**Four-winged flapping micro air vehicle**

**Who and why**
- A university flight laboratory studies how hummingbirds and insects fly. It needs a small free-flying craft with four flapping wings for indoor experiments and demonstrations.
- The laboratory's own precision workshop builds and repairs it, about 20 a year.

**What it must do**
- Fly forward, climb and sink at the pilot's command, and turn both ways. Hovering is not needed.
- Carry no payload.
- Fly for 6 minutes on a charge, at no more than 0.75 W on average.
- Answer the laboratory's existing 38 kHz infrared hand transmitter at 10 m.
- Stop flapping by itself when the signal is lost.

**Limits**
- Flying mass: 2.6 g.
- Wingspan: at most 130 mm at any point of the beat.
- Length: at most 160 mm.
- Supply: 3.7 V nominal and 4.2 V full, to suit the laboratory's chargers.

**Use and environment**
- Still air in dry rooms.
- It will meet walls nose first at flying speed and should fly again afterwards.
- It is charged without being taken apart. A worn-out battery must be replaceable without cutting the airframe.

**Cost**
- A premium research piece: low mass comes before low cost. Bench hours are accepted, but tooling that 20 craft a year cannot repay is not.

**The workshop**
- Makers of fine mechanical parts who work under a microscope.
- Their finest gear hob is module 0.3.
- One technician assembles each craft by hand.

# The design

**1. What 2.6 g and 6 minutes ask for**

The bought items alone come to 1.65 g: cell 0.81, motor 0.46, rudder actuator 0.23, and small items. The whole craft comes to about 2.74 g. I work out the loads at 3.0 g, or 29 mN, which leaves room for glue and repairs.

- **Flying speed.** Four wings of about 1,350 mm² give 0.0054 m². At a lift coefficient of 1, v = √(2 × 0.029 / (1.2 × 0.0054)) = 3 m/s.
- **Wing load.** I allow 25 Pa at mid-stroke: 25 Pa × 1,350 mm² = 34 mN a wing, acting about 25 mm from the pivot.
- **Jam.** The motor stalls on a full cell: 0.0275 mN·m/V × 4.2 V × 25 = 2.9 mN·m at the crank, without losses. With a link square to the 4.5 mm throw, that is 0.64 N in the link.

**2. Two V-shaped rockers, so the wings clap twice a beat**

Each wing reaches 59 mm from the pivot. The lower wings pass through level, so the span peaks at 118 mm.

Each rocker carries a lower wing on one side and an upper wing on the other. The two rock in opposite directions on the fuselage rod, so their reactions largely cancel. With straight crossed spars the wings would meet only at the sides. A V of 120° lets them meet at the sides (28.5° against 31.5°) and again overhead (89° each).

**3. One motor, geared 25 to 1**

A second motor would add 0.46 g, nearly a fifth of the target, so one motor drives all four wings.

At 30 beats a second the mean wingtip speed is 2 × 1.0 rad × 59 mm × 30 = 3.5 m/s, a little above flying speed. The motor then turns at 45,000 rpm.

- **Needed at the crank.** Two wings load a rocker with 2 × 34 mN × 25 mm = 1.7 mN·m. Through the 9.5 mm arm and 4.5 mm throw, both rockers ask 1.6 mN·m at mid-stroke and about 0.7 on average.
- **Available.** (3.7 − 1.46 V back-EMF) × 0.0275 × 25 × 0.8 = 1.2 mN·m before motor friction and supply losses. I plan with 0.9, which covers the average; the spinning rotor's inertia has to carry the peaks. The continuous rating is only 0.03 × 25 × 0.8 = 0.6 mN·m.

One gear stage would need 200 teeth against 8, a 60 mm wheel at module 0.3. Two stages of 8 to 40 need 12.4 mm wheels on 7.2 mm centres. Teeth of 12 and 60 at module 0.2 would fit the same centres, but the hob cannot cut them. A profile shift of +0.3 on the pinions reduces undercut, and −0.3 on the wheels keeps the centres. Tip clearance is 0.075 mm. The gears are pressed on, so apart from drilling errors only the running fits and the motor's glue gap can shift a pair, by about 0.05 mm.

**4. A crank that keeps left and right together**

The links lean to opposite sides. With both crank pins in line, one side would be about 17° short when the other reached its top. Setting the throws 60° apart brings both sides up together.

The links are 15 mm long and the arms 9.5 mm, which gives a 58° stroke. The crankshaft is one 0.5 mm spring-steel wire. In a jam the front link bends it at the front bush by 0.64 N × 4.7 mm = 3.0 N·mm, or 245 MPa, and about 320 MPa with the torque added; the knurl's 0.42 mm root sees about 450 MPa. Hardened wire carries both easily. Near a dead point the link's force is higher, and how much of it the wings can hold has still to be worked out. Nylon ends bored 0.45 mm are pressed on 0.5 mm aluminium link rods. I estimate 4 N of grip after the nylon relaxes.

**5. A gear frame only 2.2 mm wide**

The frame is an open ABS rectangle 6.5 mm long. The wheels stand out of its window on both sides, so it need not be as wide as they are. Acetal bushes in its 1.1 mm posts carry the crank. The idler turns on a removable pin, and the motor is glued in a sleeve on the back, where alone the frame widens to 5.6 mm.

**6. Wings that twist by themselves**

Each wing is a flat 0.023 mm PET film on a 0.3 mm carbon spar. Behind the spar the film is free to lag, up to about 40°, and this drives the craft forward. Twist linkages would add mass and at least one more joint a wing. The root is taped to the fuselage over 16 mm, and the tape's fold is the hinge.

Spar stress at the rocker: 34 mN × 20 mm / 0.00265 mm³ = 257 MPa, low for pultruded carbon.

**7. Fuselage, tail and steering**

- A 0.5 mm carbon rod runs forward to the nose. A 1.5 mm square ABS joiner links it to the tail boom, which rises at 13°.
- The joiner also carries the wing roots and, on two foam hangers, the pod with the cell.
- Pod, hangers and tail surfaces are PMI foam of 52 kg/m³, coloured with a marker. Their 1,330 mm³ weigh 0.07 g; in the bumper's foam, nearly three times as dense, they would weigh 0.19 g. The bumper keeps the denser foam because it has to take the knocks.
- The rudder hangs on a bought magnetic hinge without gearing. At 3 m/s the blade sees 5.4 Pa × 144 mm² = 0.78 mN at 5.5 mm, or 0.0043 mN·m. The hinge gives 0.006.
- The nose has 3.3 mm of foam ahead of a cap on the rod. A wall strike at 3 m/s brings ½ × 3 g × 3² = 14 mJ.

**8. Supply, signal and leads**

- A 25 mAh cell holds 0.0925 Wh and is good for 0.4 A, which a stalled motor and the rudder coil together draw at 4.2 V. A 30 mAh cell would add 0.14 g. The plug is the only switch, and the cell is charged through its socket while aboard.
- The receiver stands ahead of the fin's foot. It drives the motor through one transistor and the rudder coil through two port pins. It starts only at zero throttle and stops the motor a second after the last signal.
- Motor leads of 0.4 mm pass the pod hangers and follow the boom, tacked with dots of glue. The coil's leads are 0.15 mm enamelled wire.

**Making 20 a year without moulds**

- **Milled:** gear frame and rockers in ABS, with holes drilled in jigs; pod in foam.
- **Turned:** bushes in acetal; nose cap in ABS; link ends and crank eye in nylon, then flatted.
- **Hobbed from turned blanks:** acetal pinions and nylon wheels. The wheels are cut as full discs and lightened afterwards, so the rim is backed while the teeth are cut.
- **Wire:** crankshaft and rocker arms are bent soft, then hardened. The idler pin is headed, and the link rods are cropped.
- **Cut from sheet:** films, tapes, tail surfaces, pod hangers, bumper, saddle, joiner, tail mount and fin foot.
- **Sliced from elastic tube:** collars and stops, which grip without glue beside a bearing.
- **Etched and soldered:** the receiver board.
- **Bought:** motor, cell, plug, rudder hinge, infrared module and carbon rods.

**Assembly**

1. Thread stops and crank eye along the crank wire; press the rear link together.
2. Press the bushes into the frame and glue in the fuselage rod.
3. Build both rockers with bush, arm and spars; slide them on the rod and add the collar.
4. Hold the crank wheel in the window and press the crankshaft through it.
5. Place the idler, push in its pin and fit the ring.
6. Fit the front link and the collars.
7. Press on the motor pinion; glue in motor, saddle and boom joiner.
8. Stick on each root tape and lay its films.
9. Strap the cell into the pod and glue the hangers to the joiner.
10. Build the tail and glue it in square. Solder the leads to the receiver before gluing it on; add nose cap and bumper.

**Service:** peel the strap to change the cell. Pull the idler pin to change the idler. The crank wheel is pressed on, so changing it means stripping the crank.

**Check against the brief**

- **Mass 2.6 g:** missed. The estimate is 2.74 g: denser foam and a 30 mAh cell would make it 3.0 g, and the lighter ones save 0.12 and 0.14 g. Before release, wing film of half the thickness must save 0.08 g, and a lighter gear frame and boom joiner the last 0.06 g. For the film, it has still to be worked out how it is held on the round spars and at the root tapes. It has about a seventh of the bending stiffness, so the wings' twist then has to be tested. For the frame and joiner, it has still to be worked out where they can lose material with the gears kept in mesh and the tail kept square, and their stiffness then has to be tested. The model has neither change yet. Glue isn't in the 2.74 g, so it has to be weighed and saved on top.
- **Span 130 mm:** met, 118 mm at the widest point of the beat.
- **Length 160 mm:** met, about 143 mm.
- **6 minutes:** to be tested. 0.0925 Wh / 0.75 W gives 7.4 minutes on paper.
- **0.75 W:** to be tested. I estimate 0.15 A × 3.7 V = 0.56 W.
- **Forward flight, climb, sinking and turning:** to be tested. Estimated thrust is 9 to 12 mN against 27 mN of weight, so the wings must also lift well in forward flight.
- **10 m infrared:** to be tested. The sensor looks to the right; from the left it relies on reflections in the room. If they fall short at 10 m, the left side needs a sensor of its own, which the model lacks.
- **Stop on lost signal:** to be tested.
- **Wall strikes:** to be tested. Stopping within the foam takes at least 14 mJ / 3.3 mm = 4 N, so the 0.5 mm nose rod must first be checked for buckling.
- **Supply, charging aboard, cell change:** met, with one lithium polymer cell of 3.7 V, 4.2 V full, its own charging socket and a strap that peels off.
- **Module 0.3, no moulds:** met; all four gears are module 0.3, and no piece that the workshop makes is moulded.
- **20 a year, one technician:** not shown. The bench hours for a craft have to be added up.
- **Cost:** not costed. Jigs and cutters have to be priced against 20 craft a year.

**Open before release:** the motor's average of 0.7 mN·m at the crank is above its continuous 0.6, so it needs a higher-rated motor or less wing load. The pressed nylon joints relax with time, so their lasting grip has to be measured. The life of the tape folds is unproven and has to be tested, at 30 × 360 = 10,800 beats a flight.

design.py (build123d, millimetres) builds the pieces and their assembly, and ends with product, the parts list, where each made piece names the folder of its shop programs. Its other words: bodies: what moves as one, the first standing still; joins: how the copies of a body hold; joints: a tree, each at 0 in the pose drawn; loops: pins that close a linkage; couples: gears, screws, belts and cables; cables: drawn only; order: each copy with the way it comes from, and how far; show: about six seconds of the product at work; stands: false if it is held, hung or bolted down; along: threaded on before the wire is fixed; slings: cloth or cord fast to two bodies; in_place: wound, tied or threaded where it sits; limbs: a latch, tab or flap that bends as part of its piece; yearly: how many are made in a year; spec: the ratings, loads, sizes and flows of such a product; drives: what moves each axis; balances: it walks, flies, swims or balances. Part 1 of 2:

FILE: design.py
"""Four-winged flapping micro air vehicle of about 2.74 g: one motor, a 25:1 gear, a two-throw crank, an X wing and a magnetic rudder."""
import math

from build123d import *


# x runs along the fuselage rod toward the nose, from the middle of the rear rocker. Depths count down from the rod.
AXIS_Z = 26.5

# Carbon rods and steel wire
ROD_D = 0.5
ROD_BORE = 0.55
NOSE_X = 33
ROD_REAR = -16  # bottomed in the boom joiner
KINK_X = -39  # where the tail boom turns up
BOOM_PITCH = 13
BOOM_L = 57
ROD_GAP = 0.5  # from the boom's end to the kink
WIRE_D = 0.5
WIRE_BEND_R = 0.6
BOND = 0.05  # a bonded bore is this much over its shaft
PRESS = 0.05  # a nylon or acetal bore is drilled one size under its wire, and yields to it; nothing is glued beside a bearing that is already in place
KNURL_GRIP = 0.02  # a turned plastic spigot is knurled and pressed in; the knurl is not drawn
END_PLAY = 0.1
LEAD_IN = 0.1  # on the ends of wires and spigots
MOUTH = 0.2  # the chamfer on a bore that a wire or rod is led into

# Gears: two stages of 1 to 5
MODULE = 0.3  # the finest hob; 8 and 40 teeth keep the ratio, wheel size and centres of 12 and 60 at module 0.2
PRESSURE_ANGLE = 20
PINION_TEETH = 8
WHEEL_TEETH = 40
SHIFT = 0.3  # plus on the pinions, minus on the wheels
BACKLASH = {PINION_TEETH: 0.01, WHEEL_TEETH: 0.07}  # off the teeth
STAGE = WHEEL_TEETH / PINION_TEETH
CENTRES = MODULE * (PINION_TEETH + WHEEL_TEETH) / 2
MOTOR_DEPTH = 4
IDLER_DEPTH = MOTOR_DEPTH + CENTRES
CRANK_DEPTH = IDLER_DEPTH + CENTRES
WHEEL_T = 0.5
LIGHTENING_HOLES = 6
LIGHTENING_D = 2.5
LIGHTENING_R = 3.6
IDLER_HUB_D = 3
IDLER_HUB_L = 0.6
SPIGOT_BORE = 1.6
SPIGOT_D = SPIGOT_BORE + KNURL_GRIP
IDLER_FACE = 2
CRANK_HUB_D = 1.6
CRANK_HUB_REAR = 1.7
CRANK_KNURL_L, CRANK_KNURL_TEETH = 3, 8  # a straight knurl on the crankshaft, which keys it in the wheel's hub
CRANK_KNURL_D, CRANK_KNURL_ROOT_D = 0.53, 0.42  # its crests pass through the front bush
MOTOR_PINION_L = 2.7

# Gear frame
FRAME_FRONT = -1.8
FRAME_L = 6.5
FRAME_W = 2.2
FRAME_DEPTH = AXIS_Z
FRAME_CORNER_R = 0.5
POST_T = 1.1
BAR_TOP = 0.9
WINDOW_TOP = 2
WINDOW_BOTTOM = 25
INSIDE_R = 0.6  # inside corners are round
SLEEVE_D = 5.6
SLEEVE_L = 4
MOTOR_SEAT_D = 4.1  # seat for the 4.05 mm can of a 4 x 8 mm coreless motor
SEAT_FLOOR = 0.7
PINION_WAY_D = 3.3
REAR_LUG_L = 1.5
FRAME_REAR = FRAME_FRONT - FRAME_L
WINDOW_FRONT = FRAME_FRONT - POST_T
WINDOW_REAR = FRAME_REAR + POST_T
SLEEVE_REAR = WINDOW_REAR - SLEEVE_L
GEAR_REAR = WINDOW_REAR + END_PLAY
GEAR_L = WINDOW_FRONT - END_PLAY - GEAR_REAR
CRANK_KNURL_X = GEAR_REAR + GEAR_L / 2
BUSH_SEAT_D = 1.3
BUSH_D = BUSH_SEAT_D + KNURL_GRIP
BUSH_FLANGE_D = 1.7
BUSH_FLANGE_T = 0.4
IDLER_PIN_D, IDLER_PIN_L = 0.6, 7  # a push fit in both posts
PIN_HEAD_D, PIN_HEAD_T = 1.1, 0.3
IDLER_BORE = 0.65  # the pinion runs on the pin

# Motor and its saddle
MOTOR_D = 4.05
MOTOR_L = 8.1
MOTOR_SHAFT_D = 0.7
MOTOR_SHAFT_IN = 6
MOTOR_FRONT = WINDOW_REAR - SEAT_FLOOR
MOTOR_REAR = MOTOR_FRONT - MOTOR_L
SADDLE_X = -15.2
SADDLE_L = 3
SADDLE_W = 2

# Crank and links
THROW = 4.5
THROW_OFFSET = 60  # each link leans half of this at its dead points, so that the rockers mirror each other within 3 degrees
CRANK_POSE = 27  # the rear pin, from the top toward the left
REAR_WEB_X = -0.4
FRONT_WEB_X = 2
CRANK_TIP_X = 4.7
REAR_LINK_X = 0.8
FRONT_LINK_X = 3.3
LINK_L = 15  # set by the rod, which bottoms in both ends
LINK_ROD_D = 0.5
LINK_END_D = 1.3
LINK_END_L = 2.4  # from the pin's centre
LINK_END_CHAMFER = 0.3
EYE_T = 0.6
EYE_BORE = 0.55
EYE_PLAY = 0.15  # along the pin, set with a shim when the collars and stops are pushed on
CRANK_EYE_T, CRANK_EYE_BORE = 0.4, 0.6  # the rear link's lower end, thin enough to thread round the crank's bends
EYE_FLAT = 0.8  # from the pin's centre
LINK_SOCKET_L = 1.4
COLLAR_D, COLLAR_BORE = 1.4, 0.4  # elastic tube, which grips wire and rod without glue
COLLAR_L = 1
STOP_T = 0.3  # slices of the same tube that keep the link eyes off the wire's bends

# Rockers: each a V that carries a lower wing on one side and an upper wing on the other
ROCKER_T = 1.5
ROCKER_PITCH = ROCKER_T + END_PLAY
ROCKER_HUB_R = 1.4
ROCKER_BLEND_R = 0.6
PIVOT_HEAD_L = 1  # the pivot bush's head lengthens the bearing
VEE = 120
SPAR_BOSS_L = 5
SPAR_BOSS_W = 1.4
SOCKET_D, SPAR_SOCKET_L = 0.4, 3
ARM_L = 9.5
ARM_DROOP = 36.5  # below the lower spar
ARM_BOSS_L = 4.6
ARM_BOSS_W = 1.5
ARM_SOCKET_L = 3
ARM_JOG_AT, ARM_JOG = 5.6, 0.6  # the arm is set back, so that its bend ends behind the link's stop
ARM_TIP = 3.1  # ahead of the rocker's middle

WING_L = 59
CHORD = 30
FILM = "PET"
FILM_T = 0.023  # a stock gauge
SPAR_D = 0.3
SPAR_DROP = (SPAR_D + FILM_T) / 2  # the film's plane passes through the rod's axis, and the spar lies under it
FILM_LIP = 0.3  # ahead of the spar's axis
HUB_RELIEF_L, HUB_RELIEF_W, HUB_RELIEF_R = 2.6, 6.2, 0.8  # clears the other rocker
ROOT_GAP = 1.4  # from the rod's axis; clears the gear frame
TAPE_REAR, TAPE_L, TAPE_REACH = -28, 16, 3.5  # the reach counts from the rod's axis
TAPE_T = 0.03  # thin PET tape with its adhesive
FOLD_R = TAPE_T
CREASE_ROOT, CREASE_TIP = (-CHORD, 3), (-0.5, WING_L)  # behind this line the film lags in the stroke; the billow ahead of it is left out
TWIST = 40  # at mid-stroke, under 25 Pa of air load

# Pod and cell
POD_FRONT = -16.8
POD_L = 21.5
POD_TOP = 2.6
POD_H = 10
POD_ROOF, POD_FLOOR = 1.2, 0.8  # over the cell and to its right
POD_TOP_R = 1.8
POD_BOTTOM_R = 4.5
POD_EDGE_R = 1
CELL_L, CELL_W, CELL_H = 16, 4, 7.6  # 25 mAh pouch cell with its protection module; it stays aboard, and is charged through its socket
CELL_CORNER_R = 1.2
GUARD_L, GUARD_W = 2, 3.2  # the protection module
CELL_ROOM = 0.5  # the pocket is this much longer and higher, for the largest cell
STRAP_W, STRAP_LAP = 8, 3  # adhesive film across the pocket's mouth
CELL_LEADS_X, CELL_LEADS_DEPTH = -34.5, 6.5
HANGER_X = (-21, -36.5)  # one ahead of the cell's centre and one behind
HANGER_L, HANGER_W = 3, 3.2
HANGER_TOP, HANGER_SHOULDER = 0.6, 1.1  # depths inside and outside; the slope clears the lower wings
TONGUE_DEPTH = 2.1  # the boom joiner's tongues, which hold the hangers square
PLUG_X, PLUG_Z = -42.4, 13.5
PLUG_L, PLUG_W, PLUG_H = 1.5, 1.4, 2.4
PLUG_PITCH = 1.27
PLUG_PIN_D = {1: 0.6, -1: 0.4}  # unlike pins, so that it goes in one way only

# Bumper
BUMPER_L, BUMPER_W, BUMPER_H = 8, 6, 10
BUMPER_R = 0.8
BUMPER_X, BUMPER_Z = 32, 2.7
BUMPER_TILT = 14
CAP_D, CAP_L, CAP_END = 1.6, 4.5, 0.5  # on the rod's tip, inside the foam

# Tail: the boom's frame starts at the kink; the fin's frame stands on the rudder's hinge line
JOINER_W, JOINER_TAIL = 1.5, 4.5  # a square bar from the gear frame to beyond the kink
MOUNT_AT = 21  # behind the kink, along the boom
MOUNT_L, MOUNT_W = 2.5, 2
MOUNT_BELOW, MOUNT_ABOVE = 0.9, 1.9
MOUNT_LUG_T, MOUNT_LUG_TOP = 0.8, 3.3  # behind the receiver
FOOT_AT = 33.7  # the fin's foot, behind the kink
FOOT_L, FOOT_W, FOOT_ABOVE = 3, 1.6, 1.6
POST_FROM, POST_L = 0.3, 18  # a carbon rod that stands on the boom, let into the fin behind the actuator
TAIL_SPARS_AT = (FOOT_AT + (FOOT_L + SPAR_D) / 2, 56)  # across the boom, under the tailplane
PACKING_W = 2  # a strip between the spars that glues the tailplane to the boom
TAIL_T, FIN_T, RUDDER_T = 0.3, 0.5, 0.3  # sliced foam
TAIL_OUTLINE = [(-13, 31, 11), (-40, 30, 7), (-51, 0, 40)]  # corners behind the apex: along, across, radius
TAIL_APEX_W = 5
FIN_X, FIN_Z = -74.9, 9.2
FIN_PITCH = 6
FIN_REAR = 0.7
FIN_FRONT = 16.2
FIN_H = 23.3
FIN_TOP_FRONT = 3.5
FIN_SHOULDER = (8.5, 21.2)
FIN_KNEE = 8
BOARD_LAP = 1  # the fin holds the receiver by its top edge only, and leaves its back open
RUDDER_FRONT = -2.3
RUDDER_REAR = -8.7
RUDDER_H = 24
RUDDER_R = 3.5
RUDDER_LIFT = 0.5  # above the tailplane
RUDDER_THROW = 25

# Hinge actuator, about its own centre on the hinge line
ACT_HEIGHT = 11.7
ACT_H = 15.4
ACT_T = 0.4
ACT_FRONT, ACT_REAR = 6.8, -5.6
ACT_SLIT = 0.25
ACT_WINDOW_H = 7.6
ACT_WINDOW_REAR = -2
KNUCKLE_D, KNUCKLE_L, KNUCKLE_AT = 0.9, 1.2, 5.9
HINGE_PIN_D = 0.4
COIL_D, COIL_BORE = 4.8, 3.4
COIL_REAR, COIL_FRONT = -0.8, 1.4
MAGNET_D, MAGNET_L = 1.5, 1.5
TONGUE_W = 1
PAD_AT, PAD_PITCH = 5.2, 4.8
PAD_L, PAD_W, PAD_T = 2.2, 1.1, 0.1
CENTRING_D, CENTRING_L, CENTRING_PITCH = 1, 1.6, 1.4

# Receiver, from its rear lower corner
BOARD_AT = (6.9, -0.6)
BOARD_L, BOARD_H, BOARD_T = 10.6, 7.2, 0.4
WIRE_HOLE_D = 0.5
WIRE_HOLES = {"cell -": (1.4, 1.1), "motor -": (2.7, 1.1), "motor +": (4, 1.1), "cell +": (5.3, 1.1), "coil a": (1.4, 5), "coil b": (2.7, 5)}
SENSOR_AT = (11.2, BOARD_H / 2)  # it overhangs the board's front edge
SENSOR_L, SENSOR_H, SENSOR_T = 3, 6.8, 2.3  # Heimdall package of the TSOP75 family, the wide-angle kind without lenses
SENSOR_EDGE = 0.3
SENSOR_PITCH = 1.27
SENSOR_LEAD_L, SENSOR_LEAD_W, SENSOR_LEAD_T = 0.8, 0.5, 0.2

# Drive
FLAP_HZ = 30
SIDE_CLAP = CRANK_POSE + THROW_OFFSET / 2
VOLTS, FULL_VOLTS = 3.7, 4.2
MOTOR_OHMS, COIL_OHMS = 11.3, 150
MOTOR_RATED = 0.03e-3  # N m
MOTOR_STALL = 0.066e-3 / 2.4  # N m a volt
RUDDER_RATED, RUDDER_PEAK = 0.006e-3, 0.007e-3  # N m, what such a coil and magnet give at 3.7 and 4.2 V
GEAR_EFFICIENCY = 0.8

BASE = (Align.CENTER, Align.CENTER, Align.MIN)
FROM_ORIGIN = (Align.MIN, Align.CENTER)


def sin(degrees):
    return math.sin(math.radians(degrees))


def cos(degrees):
    return math.cos(math.radians(degrees))


def polar(r, degrees):
    return r * cos(degrees), r * sin(degrees)


def tip_d(teeth, shift):
    return MODULE * (teeth + 2 + 2 * shift)


def gear_outline(teeth, shift):
    """Involute spur teeth, the first on the X axis."""
    pitch_r, tip_r = MODULE * teeth / 2, tip_d(teeth, shift) / 2
    base_r, root_r = pitch_r * cos(PRESSURE_ANGLE), tip_r - 2.25 * MODULE
    thickness = MODULE * (math.pi / 2 + 2 * shift * math.tan(math.radians(PRESSURE_ANGLE))) - BACKLASH[teeth]

    def half(r):
        involute = [math.tan(a) - a for a in (math.acos(base_r / pitch_r), math.acos(min(base_r / r, 1)))]
        return math.degrees(thickness / 2 / pitch_r + involute[0] - involute[1])

    flank_r, step = max(base_r, root_r), 360 / teeth
    radii = (flank_r, (flank_r + tip_r) / 2, tip_r)
    with BuildSketch(mode=Mode.PRIVATE) as outline:
        with BuildLine():
            for at in (k * step for k in range(teeth)):
                rising, falling = ([polar(r, at + side * half(r)) for r in radii] for side in (-1, 1))
                ThreePointArc(*rising)
                Line(rising[-1], falling[-1])
                ThreePointArc(*falling)
                Polyline(*[polar(r, at + half(r)) for r in sorted({flank_r, root_r}, reverse=True)],
                         *[polar(r, at + step - half(r)) for r in sorted({flank_r, root_r})])
        make_face()
    return outline.sketch


def round_stock(d, length, bore=0, end=0):
    with BuildPart() as stock:
        Cylinder(d / 2, length, align=BASE)
        if end:
            chamfer(stock.edges().filter_by(GeomType.CIRCLE), end)
        if bore:
            Hole(bore / 2)
    return stock.part


def mouth(at, out):
    """Where a hole begins, and the way out of it."""
    return Plane(at, z_dir=out)


def drilled(d, depth, lead=MOUTH):
    """The room of a hole with a lead-in, from the origin down."""
    with BuildPart(mode=Mode.PRIVATE) as room:
        with BuildSketch(Plane.XZ):
            Polygon((0, 0), (0, -depth), (d / 2, -depth), (d / 2, -lead), (d / 2 + lead, 0), align=None)
        revolve(axis=Axis.Z)
    return room.part


def bent_wire(corners):
    with BuildPart() as wire:
        with BuildLine() as path:
            FilletPolyline(*corners, radius=WIRE_BEND_R)
        with BuildSketch(Plane(corners[0], z_dir=Vector(corners[1]) - Vector(corners[0]))):
            Circle(WIRE_D / 2)
        sweep(path=path.wire())
        chamfer(wire.faces().filter_by(GeomType.PLANE).edges(), LEAD_IN)
    return wire.part


def folded_strip(corners, width):
    """Film that runs through corners in X and Z, from the origin toward -Y."""
    with BuildPart() as strip:
        with BuildSketch(Plane.XZ):
            with BuildLine():
                FilletPolyline(*corners, radius=FOLD_R + TAPE_T / 2)
            trace(line_width=TAPE_T)
        extrude(amount=width)
    return strip.part


def make_fuselage_rod():
    return round_stock(ROD_D, NOSE_X - ROD_REAR, end=LEAD_IN)


def make_tail_boom():
    return round_stock(ROD_D, BOOM_L, end=LEAD_IN)


# The frame from back to front: from, to, depth of the web, with or without the motor's sleeve
FRAME_SECTIONS = [(SLEEVE_REAR, FRAME_REAR, MOTOR_DEPTH, True), (FRAME_REAR, WINDOW_REAR, FRAME_DEPTH, True), (WINDOW_REAR, FRAME_FRONT, FRAME_DEPTH, False)]


def frame_section(depth, sleeve):
    with BuildSketch(mode=Mode.PRIVATE) as outline:
        Rectangle(FRAME_W, depth, align=(Align.CENTER, Align.MAX))
        Circle(FRAME_W / 2)
        if sleeve:
            with Locations((0, -MOTOR_DEPTH)):
                Circle(SLEEVE_D / 2)
            fillet([v for v in outline.vertices() if abs(abs(v.X) - FRAME_W / 2) < 0.01 and abs(v.Y + MOTOR_DEPTH) < SLEEVE_D / 2], INSIDE_R)
    return outline.sketch


# Holes in line through the frame: mouth, diameter, depth, lead-in
FRAME_HOLES = [(mouth((FRAME_FRONT, 0, 0), (1, 0, 0)), ROD_BORE, POST_T + END_PLAY, MOUTH),
               (mouth((SLEEVE_REAR, 0, 0), (-1, 0, 0)), ROD_BORE, REAR_LUG_L + 2 * END_PLAY, MOUTH),
               (mouth((FRAME_REAR, 0, -IDLER_DEPTH), (-1, 0, 0)), IDLER_PIN_D, FRAME_L, LEAD_IN),
               (mouth((FRAME_FRONT, 0, -CRANK_DEPTH), (1, 0, 0)), BUSH_SEAT_D, FRAME_L, LEAD_IN)]


def make_gear_frame():
    """An open rectangle that carries the wheels, with two lugs on the rod and the motor's sleeve. The origin is on the rod."""
    with BuildPart() as frame:
        for rear, front, depth, sleeve in FRAME_SECTIONS:
            with BuildSketch(Plane.YZ.offset(rear)):
                add(frame_section(depth, sleeve))
            extrude(amount=front - rear)
        fillet(frame.faces().sort_by(Axis.Z)[0].edges().filter_by(Axis.Y), FRAME_CORNER_R)
        with BuildSketch(Plane.XZ):
            with Locations((WINDOW_REAR, -WINDOW_BOTTOM)):
                RectangleRounded(WINDOW_FRONT - WINDOW_REAR, WINDOW_BOTTOM - WINDOW_TOP, INSIDE_R, align=Align.MIN)
            with Locations((SLEEVE_REAR + REAR_LUG_L, -BAR_TOP)):
                RectangleRounded(WINDOW_FRONT - SLEEVE_REAR - REAR_LUG_L, 2 * FRAME_W, INSIDE_R, align=Align.MIN)
        extrude(amount=SLEEVE_D, both=True, mode=Mode.SUBTRACT)
        with Locations(Plane((SLEEVE_REAR, 0, -MOTOR_DEPTH), z_dir=(-1, 0, 0))):
            CounterBoreHole(PINION_WAY_D / 2, MOTOR_SEAT_D / 2, SLEEVE_L - SEAT_FLOOR, SLEEVE_L)
        for place, *hole in FRAME_HOLES:
            add(place * drilled(*hole), mode=Mode.SUBTRACT)
    return frame.part


def flanged_bush(length, flange_t):
    """The origin is under the flange."""
    with BuildPart() as bush:
        Cylinder(BUSH_D / 2, length, align=(Align.CENTER, Align.CENTER, Align.MAX))
        chamfer(bush.edges().sort_by(Axis.Z)[0], LEAD_IN)
        Cylinder(BUSH_FLANGE_D / 2, flange_t, align=BASE)
        with Locations(mouth((0, 0, flange_t), (0, 0, 1)), mouth((0, 0, -length), (0, 0, -1))):
            add(drilled(ROD_BORE, length, LEAD_IN), mode=Mode.SUBTRACT)
    return bush.part


def make_bush():
    return flanged_bush(POST_T, BUSH_FLANGE_T)


def make_pivot_bush():
    return flanged_bush(ROCKER_T, PIVOT_HEAD_L)


def make_idler_pin():
    """The origin is under the head."""
    with BuildPart() as pin:
        Cylinder(IDLER_PIN_D / 2, IDLER_PIN_L, align=BASE)
        chamfer(pin.edges().sort_by(Axis.Z)[-1], LEAD_IN)
        Cylinder(PIN_HEAD_D / 2, PIN_HEAD_T, align=(Align.CENTER, Align.CENTER, Align.MAX))
    return pin.part


def wheel(hub_d, hub_l, disc_at, bore, lead):
    """Its bore is entered from the front."""
    with BuildPart() as gear:
        with BuildSketch(Plane.XY.offset(disc_at)):
            add(gear_outline(WHEEL_TEETH, -SHIFT))
            with PolarLocations(LIGHTENING_R, LIGHTENING_HOLES):
                Circle(LIGHTENING_D / 2, mode=Mode.SUBTRACT)
        extrude(amount=WHEEL_T)
        Cylinder(hub_d / 2, hub_l, align=BASE)
        with Locations((0, 0, hub_l)):
            add(drilled(bore, hub_l, lead), mode=Mode.SUBTRACT)
    return gear.part


def make_idler_wheel():
    return wheel(IDLER_HUB_D, IDLER_HUB_L + WHEEL_T, IDLER_HUB_L, SPIGOT_BORE, LEAD_IN)


def make_crank_wheel():
    return wheel(CRANK_HUB_D, GEAR_L, CRANK_HUB_REAR, WIRE_D - PRESS, MOUTH)


REAR_MOUTH = mouth((0, 0, 0), (0, 0, -1))


def make_idler_pinion():
    """Its rear spigot is pressed into the idler wheel; its nose sets the end play."""
    with BuildPart() as pinion:
        Cylinder(SPIGOT_D / 2, GEAR_L, align=BASE)
        chamfer(pinion.edges().filter_by(GeomType.CIRCLE), LEAD_IN)
        with BuildSketch(Plane.XY.offset(IDLER_HUB_L + WHEEL_T)):
            add(gear_outline(PINION_TEETH, SHIFT))
        extrude(amount=IDLER_FACE)
        add(REAR_MOUTH * drilled(IDLER_BORE, GEAR_L), mode=Mode.SUBTRACT)
    return pinion.part


def make_motor_pinion():
    """Pressed on with the shaft's rear end backed by an anvil, since the motor's bearings take only 5 N."""
    with BuildPart() as pinion:
        extrude(gear_outline(PINION_TEETH, SHIFT), amount=MOTOR_PINION_L)
        add(REAR_MOUTH * drilled(MOTOR_SHAFT_D - PRESS, MOTOR_PINION_L), mode=Mode.SUBTRACT)
    return pinion.part


def make_motor_can():
    """The origin is on the front face."""
    with BuildPart() as can:
        Cylinder(MOTOR_D / 2, MOTOR_L, align=(Align.CENTER, Align.CENTER, Align.MAX))
        fillet(can.edges().filter_by(GeomType.CIRCLE), 2 * LEAD_IN)
        Hole(MOTOR_SHAFT_D / 2 + 0.02, MOTOR_SHAFT_IN + END_PLAY)
    return can.part


def make_motor_shaft():
    return round_stock(MOTOR_SHAFT_D, MOTOR_SHAFT_IN + SEAT_FLOOR + END_PLAY + MOTOR_PINION_L)


def make_motor_saddle():
    """Lies on the motor's rear end; its flat top holds the boom joiner square to the gear frame."""
    with BuildPart() as saddle:
        with BuildSketch():
            with Locations((0, -JOINER_W / 2)):
                Rectangle(SADDLE_W, MOTOR_DEPTH, align=(Align.CENTER, Align.MAX))
            with Locations((0, -MOTOR_DEPTH)):
                Circle(MOTOR_SEAT_D / 2, mode=Mode.SUBTRACT)
        extrude(amount=SADDLE_L)
    return saddle.part


CRANK_CORNERS = [(0, 0, FRAME_REAR - BUSH_FLANGE_T), (0, 0, REAR_WEB_X), (THROW, 0, REAR_WEB_X), (THROW, 0, FRONT_WEB_X),
                 (*polar(THROW, -THROW_OFFSET), FRONT_WEB_X), (*polar(THROW, -THROW_OFFSET), CRANK_TIP_X)]
ARM_CORNERS = [(ARM_BOSS_L - ARM_SOCKET_L, 0, 0), (ARM_JOG_AT, 0, 0), (ARM_L, 0, -ARM_JOG), (ARM_L, 0, ARM_TIP)]
LINK_ROD_FROM = LINK_END_L - LINK_SOCKET_L


def make_crankshaft():
    with BuildPart() as shaft:
        add(bent_wire(CRANK_CORNERS))
        with Locations((0, 0, CRANK_KNURL_X)):
            Cylinder(CRANK_KNURL_D / 2, CRANK_KNURL_L)
        with BuildSketch(Plane.XY.offset(CRANK_KNURL_X)):
            groove = CRANK_KNURL_D - CRANK_KNURL_ROOT_D
            with PolarLocations(CRANK_KNURL_ROOT_D / 2, CRANK_KNURL_TEETH):
                Polygon((0, 0), (groove, -groove), (groove, groove), align=None)
        extrude(amount=CRANK_KNURL_L / 2, both=True, mode=Mode.SUBTRACT)
    return shaft.part


def make_rocker_arm():
    return bent_wire(ARM_CORNERS)


def make_link_rod():
    return round_stock(LINK_ROD_D, LINK_L - 2 * LINK_ROD_FROM, end=LEAD_IN)


def rod_end(eye_t, eye_bore):
    """A round socket along Z with a flat eye about X."""
    with BuildPart() as end:
        with Locations((0, 0, -LINK_END_D / 2)):
            Cylinder(LINK_END_D / 2, LINK_END_L + LINK_END_D / 2, align=BASE)
        chamfer(end.edges().sort_by(Axis.Z)[0], LINK_END_CHAMFER)
        with Locations(*[(side * (eye_t + LINK_END_D) / 2, 0, EYE_FLAT) for side in (-1, 1)]):
            Box(LINK_END_D, 2 * LINK_END_D, LINK_END_L, align=(Align.CENTER, Align.CENTER, Align.MAX), mode=Mode.SUBTRACT)
        with Locations(*[mouth((side * eye_t / 2, 0, 0), (side, 0, 0)) for side in (-1, 1)]):
            add(drilled(eye_bore, eye_t, LEAD_IN / 2), mode=Mode.SUBTRACT)
        with Locations((0, 0, LINK_END_L)):
            add(drilled(LINK_ROD_D - PRESS, LINK_SOCKET_L, LEAD_IN), mode=Mode.SUBTRACT)
    return end.part


def make_link_end():
    return rod_end(EYE_T, EYE_BORE)


def make_crank_eye():
    return rod_end(CRANK_EYE_T, CRANK_EYE_BORE)


def make_collar():
    return round_stock(COLLAR_D, COLLAR_L, COLLAR_BORE)


def make_link_stop():
    return round_stock(COLLAR_D, STOP_T, COLLAR_BORE)


# Each boss of the rocker: direction, offset to its left, length, width, socket diameter and depth
ROCKER_BOSSES = [(0, -SPAR_DROP, SPAR_BOSS_L, SPAR_BOSS_W, SOCKET_D, SPAR_SOCKET_L),
                 (VEE, SPAR_DROP, SPAR_BOSS_L, SPAR_BOSS_W, SOCKET_D, SPAR_SOCKET_L),
                 (-ARM_DROOP, 0, ARM_BOSS_L, ARM_BOSS_W, ROD_BORE, ARM_SOCKET_L)]


def socket_mouth(angle, offset, length):
    return Plane((Rot(0, 0, angle) * Pos(length, offset)).position, z_dir=(*polar(1, angle), 0))


def make_rocker():
    with BuildPart() as rocker:
        with BuildSketch() as star:
            Circle(ROCKER_HUB_R)
            for angle, offset, length, width, _, _ in ROCKER_BOSSES:
                with Locations(Rot(0, 0, angle) * Pos(0, offset)):
                    Rectangle(length, width, align=FROM_ORIGIN)
            fillet([v for v in star.vertices() if Vector(v).length < ARM_BOSS_L - 1], ROCKER_BLEND_R)
        extrude(amount=ROCKER_T / 2, both=True)
        Hole(BUSH_SEAT_D / 2)
        for angle, offset, length, _, d, depth in ROCKER_BOSSES:
            add(socket_mouth(angle, offset, length) * drilled(d, depth), mode=Mode.SUBTRACT)
    return rocker.part


SPAR_FROM = SPAR_BOSS_L - SPAR_SOCKET_L


def make_spar():
    return round_stock(SPAR_D, WING_L - SPAR_FROM)


def on_crease(side):
    """From a wing's frame to its film's own, whose Y axis is the crease."""
    sweep_angle = math.degrees(math.atan2(CREASE_TIP[0] - CREASE_ROOT[0], CREASE_TIP[1] - CREASE_ROOT[1]))
    return Rot(0, 0, side * sweep_angle) * Pos(-CREASE_ROOT[0], -side * CREASE_ROOT[1])


def wing_film(side):
    """Drawn in the wing's frame, X forward from the spar and Y from the rod; the adhesive is on its underside."""
    with BuildSketch(mode=Mode.PRIVATE) as panel:
        Ellipse(CHORD, WING_L)
        with Locations((FILM_LIP, ROOT_GAP)):
            Rectangle(2 * CHORD, WING_L, align=(Align.MAX, Align.MIN), mode=Mode.INTERSECT)
        with Locations((-HUB_RELIEF_L, HUB_RELIEF_W)):
            RectangleRounded(CHORD, CHORD, HUB_RELIEF_R, align=(Align.MIN, Align.MAX), mode=Mode.SUBTRACT)
        if side < 0:
            mirror(about=Plane.XZ, mode=Mode.REPLACE)
    with BuildPart() as film:
        extrude(on_crease(side) * panel.sketch, amount=FILM_T / 2, both=True)
    return film.part


def make_left_wing_film():
    return wing_film(1)


def make_right_wing_film():
    return wing_film(-1)


def tape_corners(upper):
    """From the right wing across the boom joiner to the left one, with the flaps under the films. The lower tape is folded down the joiner's sides; the upper one lies on it."""
    skin, halves = (JOINER_W + TAPE_T) / 2, []
    for side in (-1, 1):
        rise = wing_rise(-side if upper else side, side)
        tip = Vector(polar(TAPE_REACH, rise)) + Vector(polar((FILM_T + TAPE_T) / 2, rise - 90))
        back = (tip.Y - skin - TAPE_T) / sin(rise) if upper else (tip.X - skin) / cos(rise)
        corners = [tip, tip - Vector(polar(back, rise))] + [Vector(skin, skin)] * (not upper)
        halves += [(side * c.X, c.Y) for c in corners[::-side]]
    return halves


def make_lower_root_tape():
    return folded_strip(tape_corners(False), TAPE_L)


def make_upper_root_tape():
    return folded_strip(tape_corners(True), TAPE_L)


def pod_outline():
    with BuildSketch(mode=Mode.PRIVATE) as side:
        with Locations((POD_FRONT, -POD_TOP)):
            Rectangle(POD_L, POD_H, align=Align.MAX)
        fillet(side.vertices().group_by(Axis.Y)[0], POD_BOTTOM_R)
        fillet(side.vertices().group_by(Axis.Y)[-1], POD_TOP_R)
    return side.sketch


POD_W = CELL_W + POD_FLOOR
POCKET_L, POCKET_H = CELL_L + CELL_ROOM, CELL_H + CELL_ROOM
CELL_X, CELL_DEPTH = POD_FRONT - POD_L / 2, POD_TOP + POD_ROOF + POCKET_H / 2


def make_pod():
    """A foam tray, open to the left, in which the cell lies flush. The origin is on the rod."""
    with BuildPart() as pod:
        with BuildSketch(Plane.XZ.offset(-CELL_W / 2)):
            add(pod_outline())
        extrude(amount=POD_W)
        fillet(pod.faces().sort_by(Axis.Y)[0].edges(), POD_EDGE_R)
        with BuildSketch(Plane.XZ.offset(-CELL_W / 2)):
            with Locations((CELL_X, -CELL_DEPTH)):
                RectangleRounded(POCKET_L, POCKET_H, CELL_CORNER_R)
        extrude(amount=CELL_W, mode=Mode.SUBTRACT)
    return pod.part


STRAP_CORNERS = [(side * (POD_H + TAPE_T) / 2, z) for side in (-1, 1) for z in (TAPE_T / 2, -STRAP_LAP)[::side]]


def make_cell_strap():
    """Sticks to the cell and to the pod's top and bottom; it is peeled off to change the cell."""
    return folded_strip(STRAP_CORNERS, STRAP_W)


def make_pod_hanger():
    """A fork that stands on the pod and takes a tongue of the boom joiner."""
    with BuildPart() as hanger:
        with BuildSketch():
            cheek = [((JOINER_W + BOND) / 2, -TONGUE_DEPTH), ((JOINER_W + BOND) / 2, -HANGER_TOP), (HANGER_W / 2, -HANGER_SHOULDER), (HANGER_W / 2, -POD_TOP)]
            Polygon(*[(-x, y) for x, y in cheek], *cheek[::-1], align=None)
        extrude(amount=HANGER_L)
    return hanger.part


def make_cell():
    """A pouch with its protection module taped to the rear end."""
    with BuildPart() as cell:
        with BuildSketch(Plane.XZ):
            RectangleRounded(CELL_L, CELL_H, CELL_CORNER_R)
        extrude(amount=CELL_W / 2, both=True)
        with Locations((GUARD_L - CELL_L / 2, GUARD_W - CELL_W / 2, 0)):
            Box(GUARD_L, CELL_W, CELL_H, align=(Align.MAX, Align.MIN, Align.CENTER), mode=Mode.SUBTRACT)
    return cell.part


def plug_pins():
    with BuildSketch(Plane.XZ, mode=Mode.PRIVATE) as pins:
        for side, d in PLUG_PIN_D.items():
            with Locations((-PLUG_L / 2, side * PLUG_PITCH / 2)):
                Circle(d / 2)
    return pins.sketch


def make_cell_socket():
    """The live half has no bare metal. Its leads leave toward +X."""
    with BuildPart() as socket:
        Box(PLUG_L, PLUG_W, PLUG_H, align=(Align.MAX, Align.MAX, Align.CENTER))
        extrude(plug_pins(), amount=PLUG_W - 0.1, mode=Mode.SUBTRACT)
    return socket.part


def make_lead_plug():
    with BuildPart() as plug:
        Box(PLUG_L, PLUG_W, PLUG_H, align=(Align.MAX, Align.MIN, Align.CENTER))
        extrude(plug_pins(), amount=PLUG_W - 0.2)
    return plug.part


def make_nose_cap():
    """Blunts the rod's tip and spreads a knock over the bumper's foam. The origin is at its rear end."""
    with BuildPart() as cap:
        Cylinder(CAP_D / 2, CAP_L, align=BASE)
        chamfer(cap.edges().sort_by(Axis.Z)[-1], 2 * LEAD_IN)
        add(REAR_MOUTH * drilled(ROD_BORE, CAP_L - CAP_END), mode=Mode.SUBTRACT)
    return cap.part


BUMPER = Pos(BUMPER_X, 0, BUMPER_Z) * Rot(0, -BUMPER_TILT, 0)
BUMPER_TIP = Plane(BUMPER.inverse() * Pos(NOSE_X + CAP_END, 0, 0) * Rot(0, -90, 0))


def make_bumper():
    with BuildPart() as bumper:
        with BuildSketch(Plane.XZ):
            RectangleRounded(BUMPER_L, BUMPER_H, BUMPER_R)
        extrude(amount=BUMPER_W / 2, both=True)
        with Locations(BUMPER_TIP):
            Cylinder((CAP_D + BOND) / 2, BUMPER_L, align=BASE, mode=Mode.SUBTRACT)
    return bumper.part


BOOM = Pos(KINK_X, 0, 0) * Rot(0, BOOM_PITCH, 0)
FIN = Pos(FIN_X, 0, FIN_Z) * Rot(0, FIN_PITCH, 0) * Plane.XZ.location
POST_LEAN = Rot(0, FIN_PITCH - BOOM_PITCH, 0)
BOOM_ON_FIN = FIN.inverse() * BOOM * Plane.XZ.location
TAIL_SEAT = ROD_D / 2 + SPAR_D
JOINER_SOCKETS = [(mouth((SLEEVE_REAR, 0, 0), (1, 0, 0)), ROD_BORE, SLEEVE_REAR - ROD_REAR), (Plane(BOOM * mouth((-JOINER_TAIL, 0, 0), (-1, 0, 0)).location), ROD_BORE, JOINER_TAIL - ROD_GAP)]


def joiner_outline():
    with BuildSketch(mode=Mode.PRIVATE) as side:
        with Locations((KINK_X, 0)):
            Rectangle(SLEEVE_REAR - KINK_X, JOINER_W, align=FROM_ORIGIN)
            Rectangle(JOINER_TAIL, JOINER_W, rotation=180 - BOOM_PITCH, align=FROM_ORIGIN)
            Circle(JOINER_W / 2)
        with Locations(*[(x, 0) for x in HANGER_X]):
            Rectangle(HANGER_L, TONGUE_DEPTH, align=(Align.MIN, Align.MAX))
    return side.sketch


def make_boom_joiner():
    """The fuselage behind the gear frame: it butts on the rear lug, carries the wings' roots and the pod, and sets the boom's angle. The origin is on the rod."""
    with BuildPart() as joiner:
        with BuildSketch(Plane.XZ):
            add(joiner_outline())
        extrude(amount=JOINER_W / 2, both=True)
        for place, *hole in JOINER_SOCKETS:
            add(place * drilled(*hole), mode=Mode.SUBTRACT)
    return joiner.part


def boom_block(length, width, above):
    """Along Z on the boom, with Y up; the boom enters from the front."""
    with BuildPart() as block:
        with BuildSketch():
            with Locations((0, -MOUNT_BELOW)):
                RectangleRounded(width, MOUNT_BELOW + above, 3 * LEAD_IN, align=(Align.CENTER, Align.MIN))
        extrude(amount=length)
        with Locations((0, 0, length)):
            add(drilled(ROD_BORE, length), mode=Mode.SUBTRACT)
    return block.part


def make_tail_mount():
    """Sits in the tailplane's apex; the receiver stands on it, glued to its lug."""
    with BuildPart() as mount:
        add(boom_block(MOUNT_L, MOUNT_W, MOUNT_ABOVE))
        with Locations((-FIN_T / 2, MOUNT_ABOVE)):
            Box(MOUNT_LUG_T, MOUNT_LUG_TOP - MOUNT_ABOVE, MOUNT_L, align=Align.MIN)
    return mount.part


POST_SOCKET_L = FOOT_ABOVE / cos(BOOM_PITCH - FIN_PITCH)
POST_MOUTH = Plane(Pos(0, 0, FOOT_L / 2) * Plane.YZ.location.inverse() * POST_LEAN).offset(POST_SOCKET_L)


def make_fin_foot():
    """Stands through the tailplane, and holds the fin's post on the boom."""
    with BuildPart() as foot:
        add(boom_block(FOOT_L, FOOT_W, FOOT_ABOVE))
        with Locations(POST_MOUTH):
            Cylinder(ROD_BORE / 2, 2 * POST_SOCKET_L - ROD_D / 2, mode=Mode.SUBTRACT)
    return foot.part


def make_fin_post():
    return round_stock(ROD_D, POST_L, end=LEAD_IN)


def make_tailplane():
    """The origin is at the apex, level with the mount's front."""
    with BuildPart() as tailplane:
        with BuildSketch() as plan:
            corners = TAIL_OUTLINE + [(x, -y, r) for x, y, r in TAIL_OUTLINE[-2::-1]]
            Polygon((-MOUNT_L / 2, TAIL_APEX_W / 2), *[c[:2] for c in corners], (-MOUNT_L / 2, -TAIL_APEX_W / 2), align=None)
            for x, y, r in corners:
                fillet(plan.vertices().sort_by_distance((x, y, 0))[0], r)
            Rectangle(2 * MOUNT_L, MOUNT_W + BOND, mode=Mode.SUBTRACT)
            with Locations((MOUNT_AT - FOOT_AT, 0)):
                Rectangle(FOOT_L + BOND, FOOT_W + BOND, mode=Mode.SUBTRACT)
        extrude(amount=TAIL_T)
    return tailplane.part


def make_tail_packing():
    with BuildPart() as strip:
        Box(TAIL_SPARS_AT[1] - TAIL_SPARS_AT[0] - SPAR_D - BOND, PACKING_W, SPAR_D, align=BASE)
    return strip.part


def make_fin():
    """Slit for its post, and cut away behind the receiver and round the coil."""
    with BuildPart() as fin:
        with BuildSketch():
            with BuildLine():
                Polyline((FIN_FRONT, FIN_KNEE), (FIN_FRONT, -FIN_KNEE), (FIN_REAR, -FIN_KNEE), (FIN_REAR, FIN_H), (FIN_TOP_FRONT, FIN_H))
                shoulder = TangentArc((FIN_TOP_FRONT, FIN_H), FIN_SHOULDER, tangent=(1, 0))
                TangentArc(FIN_SHOULDER, (FIN_FRONT, FIN_KNEE), tangent=shoulder % 1)
            make_face()
            with Locations(BOOM_ON_FIN * Pos(-FOOT_AT, FOOT_ABOVE)):
                Rectangle(2 * FIN_H, FIN_H, align=(Align.CENTER, Align.MAX), mode=Mode.SUBTRACT)
            with Locations((BOOM_ON_FIN * Pos(-FOOT_AT, 0)).position):
                Rectangle(ROD_BORE, POST_FROM + POST_L + BOND, align=(Align.CENTER, Align.MIN), mode=Mode.SUBTRACT)
            with Locations(Vector(BOARD_AT) + Vector(0, BOARD_H - BOARD_LAP)):
                RectangleRounded(FIN_H, FIN_H, INSIDE_R, align=(Align.MIN, Align.MAX), mode=Mode.SUBTRACT)
            with Locations((0, ACT_HEIGHT)):
                Rectangle(2 * (COIL_FRONT + 0.2), ACT_WINDOW_H, mode=Mode.SUBTRACT)
        extrude(amount=FIN_T / 2, both=True)
    return fin.part


def make_rudder():
    with BuildPart() as rudder:
        with BuildSketch() as blade:
            with Locations((RUDDER_FRONT, RUDDER_H)):
                Rectangle(RUDDER_FRONT - RUDDER_REAR, RUDDER_H + FIN_KNEE, align=Align.MAX)
            fillet(blade.vertices().sort_by_distance((RUDDER_REAR, RUDDER_H, 0))[0], RUDDER_R)
            with Locations(BOOM_ON_FIN * Pos(-FOOT_AT, TAIL_SEAT + TAIL_T + RUDDER_LIFT)):
                Rectangle(4 * FIN_H, FIN_H, align=(Align.CENTER, Align.MAX), mode=Mode.SUBTRACT)
        extrude(amount=RUDDER_T / 2, both=True)
    return rudder.part


KNUCKLES = [(0, side * KNUCKLE_AT) for side in (-1, 1)]


def make_actuator_fixed_leaf():
    with BuildPart() as leaf:
        with BuildSketch():
            with Locations((2 * ACT_SLIT, 0)):
                Rectangle(ACT_FRONT - 2 * ACT_SLIT, ACT_H, align=FROM_ORIGIN)
            with Locations(*KNUCKLES):
                Rectangle(KNUCKLE_D, KNUCKLE_L, align=FROM_ORIGIN)
            Rectangle(2 * COIL_FRONT, ACT_WINDOW_H, mode=Mode.SUBTRACT)
        extrude(amount=ACT_T / 2, both=True)
        with Locations(*KNUCKLES):
            Cylinder(KNUCKLE_D / 2, KNUCKLE_L, rotation=(90, 0, 0))
        Cylinder(HINGE_PIN_D / 2 + 0.02, ACT_H, rotation=(90, 0, 0), mode=Mode.SUBTRACT)
    return leaf.part


def make_actuator_moving_leaf():
    """Its tongue holds the drive magnet on the hinge line, inside the coil."""
    with BuildPart() as leaf:
        with BuildSketch():
            with Locations((ACT_REAR, 0)):
                Rectangle(ACT_T / 2 - ACT_REAR, ACT_H, align=FROM_ORIGIN)
            with Locations(*KNUCKLES):
                Rectangle(KNUCKLE_D + 2 * ACT_SLIT, KNUCKLE_L + END_PLAY, mode=Mode.SUBTRACT)
            Rectangle(-2 * ACT_WINDOW_REAR, ACT_WINDOW_H, mode=Mode.SUBTRACT)
            with Locations((ACT_WINDOW_REAR, 0)):
                Rectangle(-ACT_WINDOW_REAR, TONGUE_W, align=FROM_ORIGIN)
            Circle(MAGNET_D / 2, mode=Mode.SUBTRACT)
        extrude(amount=ACT_T / 2, both=True)
        with Locations(*KNUCKLES):
            Cylinder(HINGE_PIN_D / 2 - 0.01, KNUCKLE_L + 1, rotation=(90, 0, 0))
    return leaf.part


def make_actuator_coil():
    with BuildPart() as coil:
        Cylinder(COIL_D / 2, COIL_FRONT - COIL_REAR, align=BASE)
        fillet(coil.edges().sort_by(Axis.Z)[0], 3 * LEAD_IN)
        Hole(COIL_BORE / 2)
    return coil.part


def make_actuator_magnet():
    return round_stock(MAGNET_D, MAGNET_L)


def make_centring_magnet():
    with BuildPart() as magnet:
        Box(CENTRING_L, CENTRING_D, CENTRING_D / 2, align=BASE)
        fillet(magnet.edges().group_by(Axis.Z)[-1], 2 * LEAD_IN)
    return magnet.part


def make_actuator_pad():
    with BuildPart() as pad:
        Box(PAD_L, PAD_W, PAD_T, align=BASE)
    return pad.part


def make_receiver_board():
    with BuildPart() as board:
        Box(BOARD_L, BOARD_H, BOARD_T, align=Align.MIN)
        with Locations(*WIRE_HOLES.values()):
            Hole(WIRE_HOLE_D / 2)
    return board.part


def make_infrared_sensor():
    """It looks straight out from the board, to the right, over 150 degrees; four leads at the rear."""
    with BuildPart() as sensor:
        Box(SENSOR_L, SENSOR_H, SENSOR_T, align=BASE)
        chamfer(sensor.edges().group_by(Axis.Z)[-1], SENSOR_EDGE)
        with Locations((-SENSOR_L / 2, 0)):
            with GridLocations(0, SENSOR_PITCH, 1, 4):
                Box(SENSOR_LEAD_L, SENSOR_LEAD_W, SENSOR_LEAD_T, align=(Align.MAX, Align.CENTER, Align.MIN))
    return sensor.part


# Places. side is +1 for the left (far) side and -1 for the right. Each rocker is named by the side of its arm and lower wing.
ROD = Pos(0, 0, AXIS_Z)
ROCKER_X = {-1: 0, 1: ROCKER_PITCH}
LINK_X = {-1: REAR_LINK_X, 1: FRONT_LINK_X}
TAIL = ROD * BOOM
ACTUATOR = ROD * FIN * Pos(0, ACT_HEIGHT, (FIN_T + ACT_T) / 2)
BOARD = ROD * FIN * Pos(*BOARD_AT, FIN_T / 2)


def along_rod(x, depth=0, turn=0):
    """Z forward at that depth under the rod; X to the left, turned up by turn."""
    return Plane((x, 0, AXIS_Z - depth), x_dir=(0, *polar(1, turn)), z_dir=(1, 0, 0)).location


def crank_pin(side):
    angle = CRANK_POSE + (THROW_OFFSET if side > 0 else 0)
    return Vector(LINK_X[side], THROW * sin(angle), AXIS_Z - CRANK_DEPTH + THROW * cos(angle))


def arm_rise(side):
    """The arm's angle above the horizontal, from the triangle of pivot, crank pin and arm pin."""
    out, down = side * crank_pin(side).Y, AXIS_Z - crank_pin(side).Z
    reach = math.hypot(out, down)
    return math.degrees(math.atan2(out, down) + math.acos((reach**2 + ARM_L**2 - LINK_L**2) / (2 * reach * ARM_L))) - 90


def arm_pin(side):
    return Vector(LINK_X[side], side * ARM_L * cos(arm_rise(side)), AXIS_Z + ARM_L * sin(arm_rise(side)))


def ray(side, rise):
    return Vector(0, side * cos(rise), sin(rise))


def rocker_place(side):
    return Plane((ROCKER_X[side], 0, AXIS_Z), x_dir=ray(side, arm_rise(side) + ARM_DROOP), z_dir=(side, 0, 0)).location


def arm_place(side):
    return Plane((ROCKER_X[side], 0, AXIS_Z), x_dir=ray(side, arm_rise(side)), z_dir=(1, 0, 0)).location


def wing_rise(rocker, side):
    """The angle above the horizontal of the wing that this rocker carries on that side."""
    lower = arm_rise(rocker) + ARM_DROOP
    return lower if side == rocker else 180 - VEE - lower


def wing_place(rocker, side):
    return ROD * Pos(ROCKER_X[rocker], 0, 0) * Rot(side * wing_rise(rocker, side), 0, 0)


def film_place(rocker, side):
    return wing_place(rocker, side) * on_crease(side).inverse()


def spar_place(rocker, side):
    return wing_place(rocker, side) * Pos(0, side * SPAR_FROM, -SPAR_DROP) * Rot(-90 * side, 0, 0)


def link_place(pin, other):
    return Plane(pin, x_dir=(1, 0, 0), z_dir=other - pin).location


def collar_place(pin):
    return Plane(pin, z_dir=(1, 0, 0)).offset((EYE_T + EYE_PLAY) / 2).location


def stop_place(pin, eye_t, side=-1):
    """Beside the eye at that pin, behind or ahead of it."""
    return Plane(pin, z_dir=(side, 0, 0)).offset((eye_t + EYE_PLAY) / 2).location


SIDES = (-1, 1)
if __name__ == "__main__":
    bush, collar, link_end, link_rod, rocker, rocker_arm = make_bush(), make_collar(), make_link_end(), make_link_rod(), make_rocker(), make_rocker_arm()
    spar, left_film, right_film, pivot_bush = make_spar(), make_left_wing_film(), make_right_wing_film(), make_pivot_bush()
    pad, centring_magnet, link_stop, hanger = make_actuator_pad(), make_centring_magnet(), make_link_stop(), make_pod_hanger()
    assembly = Compound(children=[
        ROD * make_gear_frame(),  # Gear frame-1
        along_rod(ROD_REAR) * make_fuselage_rod(),  # Fuselage rod-1
        along_rod(FRAME_FRONT, CRANK_DEPTH) * bush,  # Bush-1
        along_rod(FRAME_REAR, CRANK_DEPTH) * Rot(180, 0, 0) * bush,  # Bush-2
        along_rod(FRAME_REAR, IDLER_DEPTH) * make_idler_pin(),  # Idler pin-1
        along_rod(MOTOR_FRONT, MOTOR_DEPTH) * make_motor_can(),  # Motor can-1
        along_rod(MOTOR_FRONT - MOTOR_SHAFT_IN, MOTOR_DEPTH) * make_motor_shaft(),  # Motor shaft-1
        along_rod(SADDLE_X) * make_motor_saddle(),  # Motor saddle-1
        along_rod(GEAR_REAR, MOTOR_DEPTH, 180 / PINION_TEETH) * make_motor_pinion(),  # Motor pinion-1
        along_rod(GEAR_REAR, IDLER_DEPTH) * make_idler_wheel(),  # Idler wheel-1
        along_rod(GEAR_REAR, IDLER_DEPTH, 180 / PINION_TEETH) * make_idler_pinion(),  # Idler pinion-1
        along_rod(GEAR_REAR, CRANK_DEPTH) * make_crank_wheel(),  # Crank wheel-1
        along_rod(0, CRANK_DEPTH, 90 - CRANK_POSE) * make_crankshaft(),  # Crankshaft-1
        link_place(crank_pin(-1), arm_pin(-1)) * make_crank_eye(),  # Crank eye-1
        *[link_place(arm_pin(s), crank_pin(s)) * link_end for s in SIDES],  # Link end
        link_place(crank_pin(1), arm_pin(1)) * link_end,  # Link end-3
        *[link_place(crank_pin(s), arm_pin(s)) * Pos(0, 0, LINK_ROD_FROM) * link_rod for s in SIDES],  # Link rod
        *[stop_place(crank_pin(-1), CRANK_EYE_T, s) * link_stop for s in SIDES],  # Link stop
        stop_place(crank_pin(1), EYE_T) * link_stop,  # Link stop-3
        *[stop_place(arm_pin(s), EYE_T) * link_stop for s in SIDES],  # Link stop
        along_rod(FRAME_FRONT, IDLER_DEPTH) * link_stop,  # Link stop-6
        *[rocker_place(s) * rocker for s in SIDES],  # Rocker
        *[rocker_place(s) * Pos(0, 0, ROCKER_T / 2) * pivot_bush for s in SIDES],  # Pivot bush
        *[arm_place(s) * rocker_arm for s in SIDES],  # Rocker arm
        *[collar_place(arm_pin(s)) * collar for s in SIDES],  # Collar
        collar_place(crank_pin(1)) * collar,  # Collar-3
        along_rod(ROCKER_PITCH + PIVOT_HEAD_L + (ROCKER_T + END_PLAY) / 2) * collar,  # Collar-4
        *[spar_place(r, s) * spar for r in SIDES for s in SIDES],  # Spar
        *[film_place(r, 1) * left_film for r in SIDES],  # Left wing film
        *[film_place(r, -1) * right_film for r in SIDES],  # Right wing film
        ROD * Pos(TAPE_REAR, 0, 0) * Rot(0, 0, 90) * make_lower_root_tape(),  # Lower root tape-1
        ROD * Pos(TAPE_REAR, 0, 0) * Rot(0, 0, 90) * make_upper_root_tape(),  # Upper root tape-1
        ROD * make_pod(),  # Pod-1
        *[along_rod(x) * hanger for x in HANGER_X],  # Pod hanger
        ROD * Pos(CELL_X, 0, -CELL_DEPTH) * make_cell(),  # Cell-1
        ROD * Plane((CELL_X + STRAP_W / 2, CELL_W / 2, -POD_TOP - POD_H / 2), x_dir=(0, 0, 1), z_dir=(0, 1, 0)).location * make_cell_strap(),  # Cell strap-1
        ROD * Pos(PLUG_X, 0, PLUG_Z) * make_cell_socket(),  # Cell socket-1
        ROD * Pos(PLUG_X, 0, PLUG_Z) * make_lead_plug(),  # Lead plug-1

        along_rod(NOSE_X + CAP_END - CAP_L) * make_nose_cap(),  # Nose cap-1
        ROD * BUMPER * make_bumper(),  # Bumper-1
        ROD * make_boom_joiner(),  # Boom joiner-1
        TAIL * Pos(-ROD_GAP, 0, 0) * Rot(0, -90, 0) * make_tail_boom(),  # Tail boom-1
        TAIL * Plane.YZ.offset(-MOUNT_AT - MOUNT_L).location * make_tail_mount(),  # Tail mount-1
        TAIL * Plane.YZ.offset(-FOOT_AT - FOOT_L / 2).location * make_fin_foot(),  # Fin foot-1
        TAIL * Pos(-FOOT_AT, 0, 0) * POST_LEAN * Pos(0, 0, POST_FROM) * make_fin_post(),  # Fin post-1
        *[TAIL * Pos(-at, (WING_L - SPAR_FROM) / 2, (ROD_D + SPAR_D) / 2) * Rot(90, 0, 0) * spar for at in TAIL_SPARS_AT],  # Spar
        TAIL * Pos(-sum(TAIL_SPARS_AT) / 2, 0, ROD_D / 2) * make_tail_packing(),  # Tail packing-1
        TAIL * Pos(-MOUNT_AT, 0, TAIL_SEAT) * make_tailplane(),  # Tailplane-1
        ROD * FIN * make_fin(),  # Fin-1
        ROD * FIN * Pos(0, 0, (FIN_T - RUDDER_T) / 2) * make_rudder(),  # Rudder-1
        ACTUATOR * make_actuator_fixed_leaf(),  # Actuator fixed leaf-1
        ACTUATOR * make_actuator_moving_leaf(),  # Actuator moving leaf-1
        ACTUATOR * Plane.YZ.offset(COIL_REAR).location * make_actuator_coil(),  # Actuator coil-1
        ACTUATOR * Pos(0, 0, -MAGNET_L / 2) * make_actuator_magnet(),  # Actuator magnet-1
        *[ACTUATOR * Pos(PAD_AT, s * CENTRING_PITCH / 2, ACT_T / 2) * centring_magnet for s in SIDES],  # Centring magnet
        *[ACTUATOR * Pos(PAD_AT, s * PAD_PITCH / 2, ACT_T / 2) * pad for s in SIDES],  # Actuator pad
        BOARD * make_receiver_board(),  # Receiver board-1
        BOARD * Pos(*SENSOR_AT, BOARD_T) * make_infrared_sensor(),  # Infrared sensor-1
    ])


def point(place, *local):
    return [round(v, 3) for v in (place * Pos(*local)).position]


def way(place, *local):
    return [round(b - a, 3) for a, b in zip(point(place, 0, 0, 0), point(place, *local))]


def made(name, material, finish, **more):
    return {name: {"folder": name.lower().replace(" ", "_"), "material": material, "finish": finish, **more}}


def bought(name, unit, material, finish, grams, **more):
    return {name: {"bought": unit, "material": material, "finish": finish, "grams": grams, **more}}


ACETAL, NYLON = "acetal (POM)", "PA12"  # each mesh pairs one with the other; both are pressed, never glued
STEEL, SPRING_STEEL, ALUMINIUM = "stainless steel 304", "spring steel", "aluminium 5052-H32"
TUBE = "TPU"
FOAM, BUMPER_FOAM = "foam (PMI, 52 kg/m3)", "foam"  # the bumper's is denser, to take knocks
CREAM, WHITE, BLUE, BLACK = "#f1ecd0 plastic", "#f7f7f2 plastic", "#8cc4f2 plastic", "#1c1c1e plastic"
MOTOR = "coreless DC motor 4 x 8 mm, 11.3 ohm, for a 3.7 V cell"
HINGE_ACTUATOR = "magnetic hinge actuator, 150 ohm coil, 3.7 V"
CONNECTOR = "polarised two-pin micro plug and socket, 1.27 mm pitch, 1 A"
FORWARD = [1, 0, 0]
AFT, UP = (-1, 0, 0), (0, 0, 1)
RED, DARK_BLUE = "#b82432 plastic", "#2c3c90 plastic"
LEAD_D, LEAD_BEND_R = 0.4, 1.9
COIL_WIRE_D = 0.15


def film_name(rocker, side):
    return f"{'Left' if side > 0 else 'Right'} wing film-{SIDES.index(rocker) + 1}"


def spar_name(rocker, side):
    return f"Spar-{2 * SIDES.index(rocker) + SIDES.index(side) + 1}"


def twist_name(rocker, side):
    return f"{'lower' if side == rocker else 'upper'} {'left' if side > 0 else 'right'} wing twist"


def twist(rocker, side):
    """The slack part of a film; plus lifts its trailing edge."""
    return {"name": twist_name(rocker, side), "of": film_name(rocker, side), "box": [[-CHORD, -2 * WING_L, -1], [0, 2 * WING_L, 1]],
            "at": point(film_place(rocker, side), 0, side * WING_L / 2, 0), "axis": way(film_place(rocker, side), 0, 1, 0), "range": [-TWIST, TWIST]}


def beat(turn):
    lag = round(TWIST * sin(turn) * abs(sin(turn)))
    return {"move": {"crank": SIDE_CLAP + turn, "rudder": round(RUDDER_THROW * sin(turn / 3), 1), **{twist_name(r, s): r * s * lag for r in SIDES for s in SIDES}}, "seconds": 0.16 if turn else 0.3, "steady": True}


def lead(d, finish, *stations):
    """A wire on the airframe; each station is a frame, a point in it and a heading."""
    return {"d": d, "finish": finish, "through": [["airframe", point(place, *at), way(place, *heading)] for place, at, heading in stations]}


def into_receiver(name, out):
    """A lead's last stretch: beside the boom, up the fin's left side at that distance, then into its hole from behind."""
    x, y = WIRE_HOLES[name]
    return ((TAIL, (-14, out - 1.4, 0.1), AFT), (BOARD, (BOARD_L, -1.5, -out), (-1, 0.9, 0)), (BOARD, (x + LEAD_BEND_R, y, -out), AFT),
            (BOARD, (x, y, LEAD_BEND_R - out), UP), (BOARD, (x, y, 0), UP))


def motor_lead(finish, name, side, out):
    """Left of the front hanger, across under the boom joiner, right of the rear hanger and over the boom."""
    apart = side * (LEAD_D + 0.1) / 2
    return lead(LEAD_D, finish, (ROD, (MOTOR_REAR, 1.2 + apart, -2.8 - apart), (-1, 0.6, 0.4)),
                *[(ROD, (x, HANGER_W / 2 + 0.55 + apart, LEAD_D - POD_TOP), AFT) for x in (HANGER_X[0] + HANGER_L - 0.5, HANGER_X[0])],
                (ROD, (-27, apart - 0.3, -2), (-1, -0.5, 0.05)), (ROD, (HANGER_X[1] + HANGER_L, apart - HANGER_W / 2 - 0.6, -0.7), (-1, 0, 0.35)),
                (TAIL, (-3, side * 0.3, 1.5), (-1, 0.45, -0.1)), (TAIL, (-9, out - 1.4, 0.4), (-1, 0, -0.1)), *into_receiver(name, out))
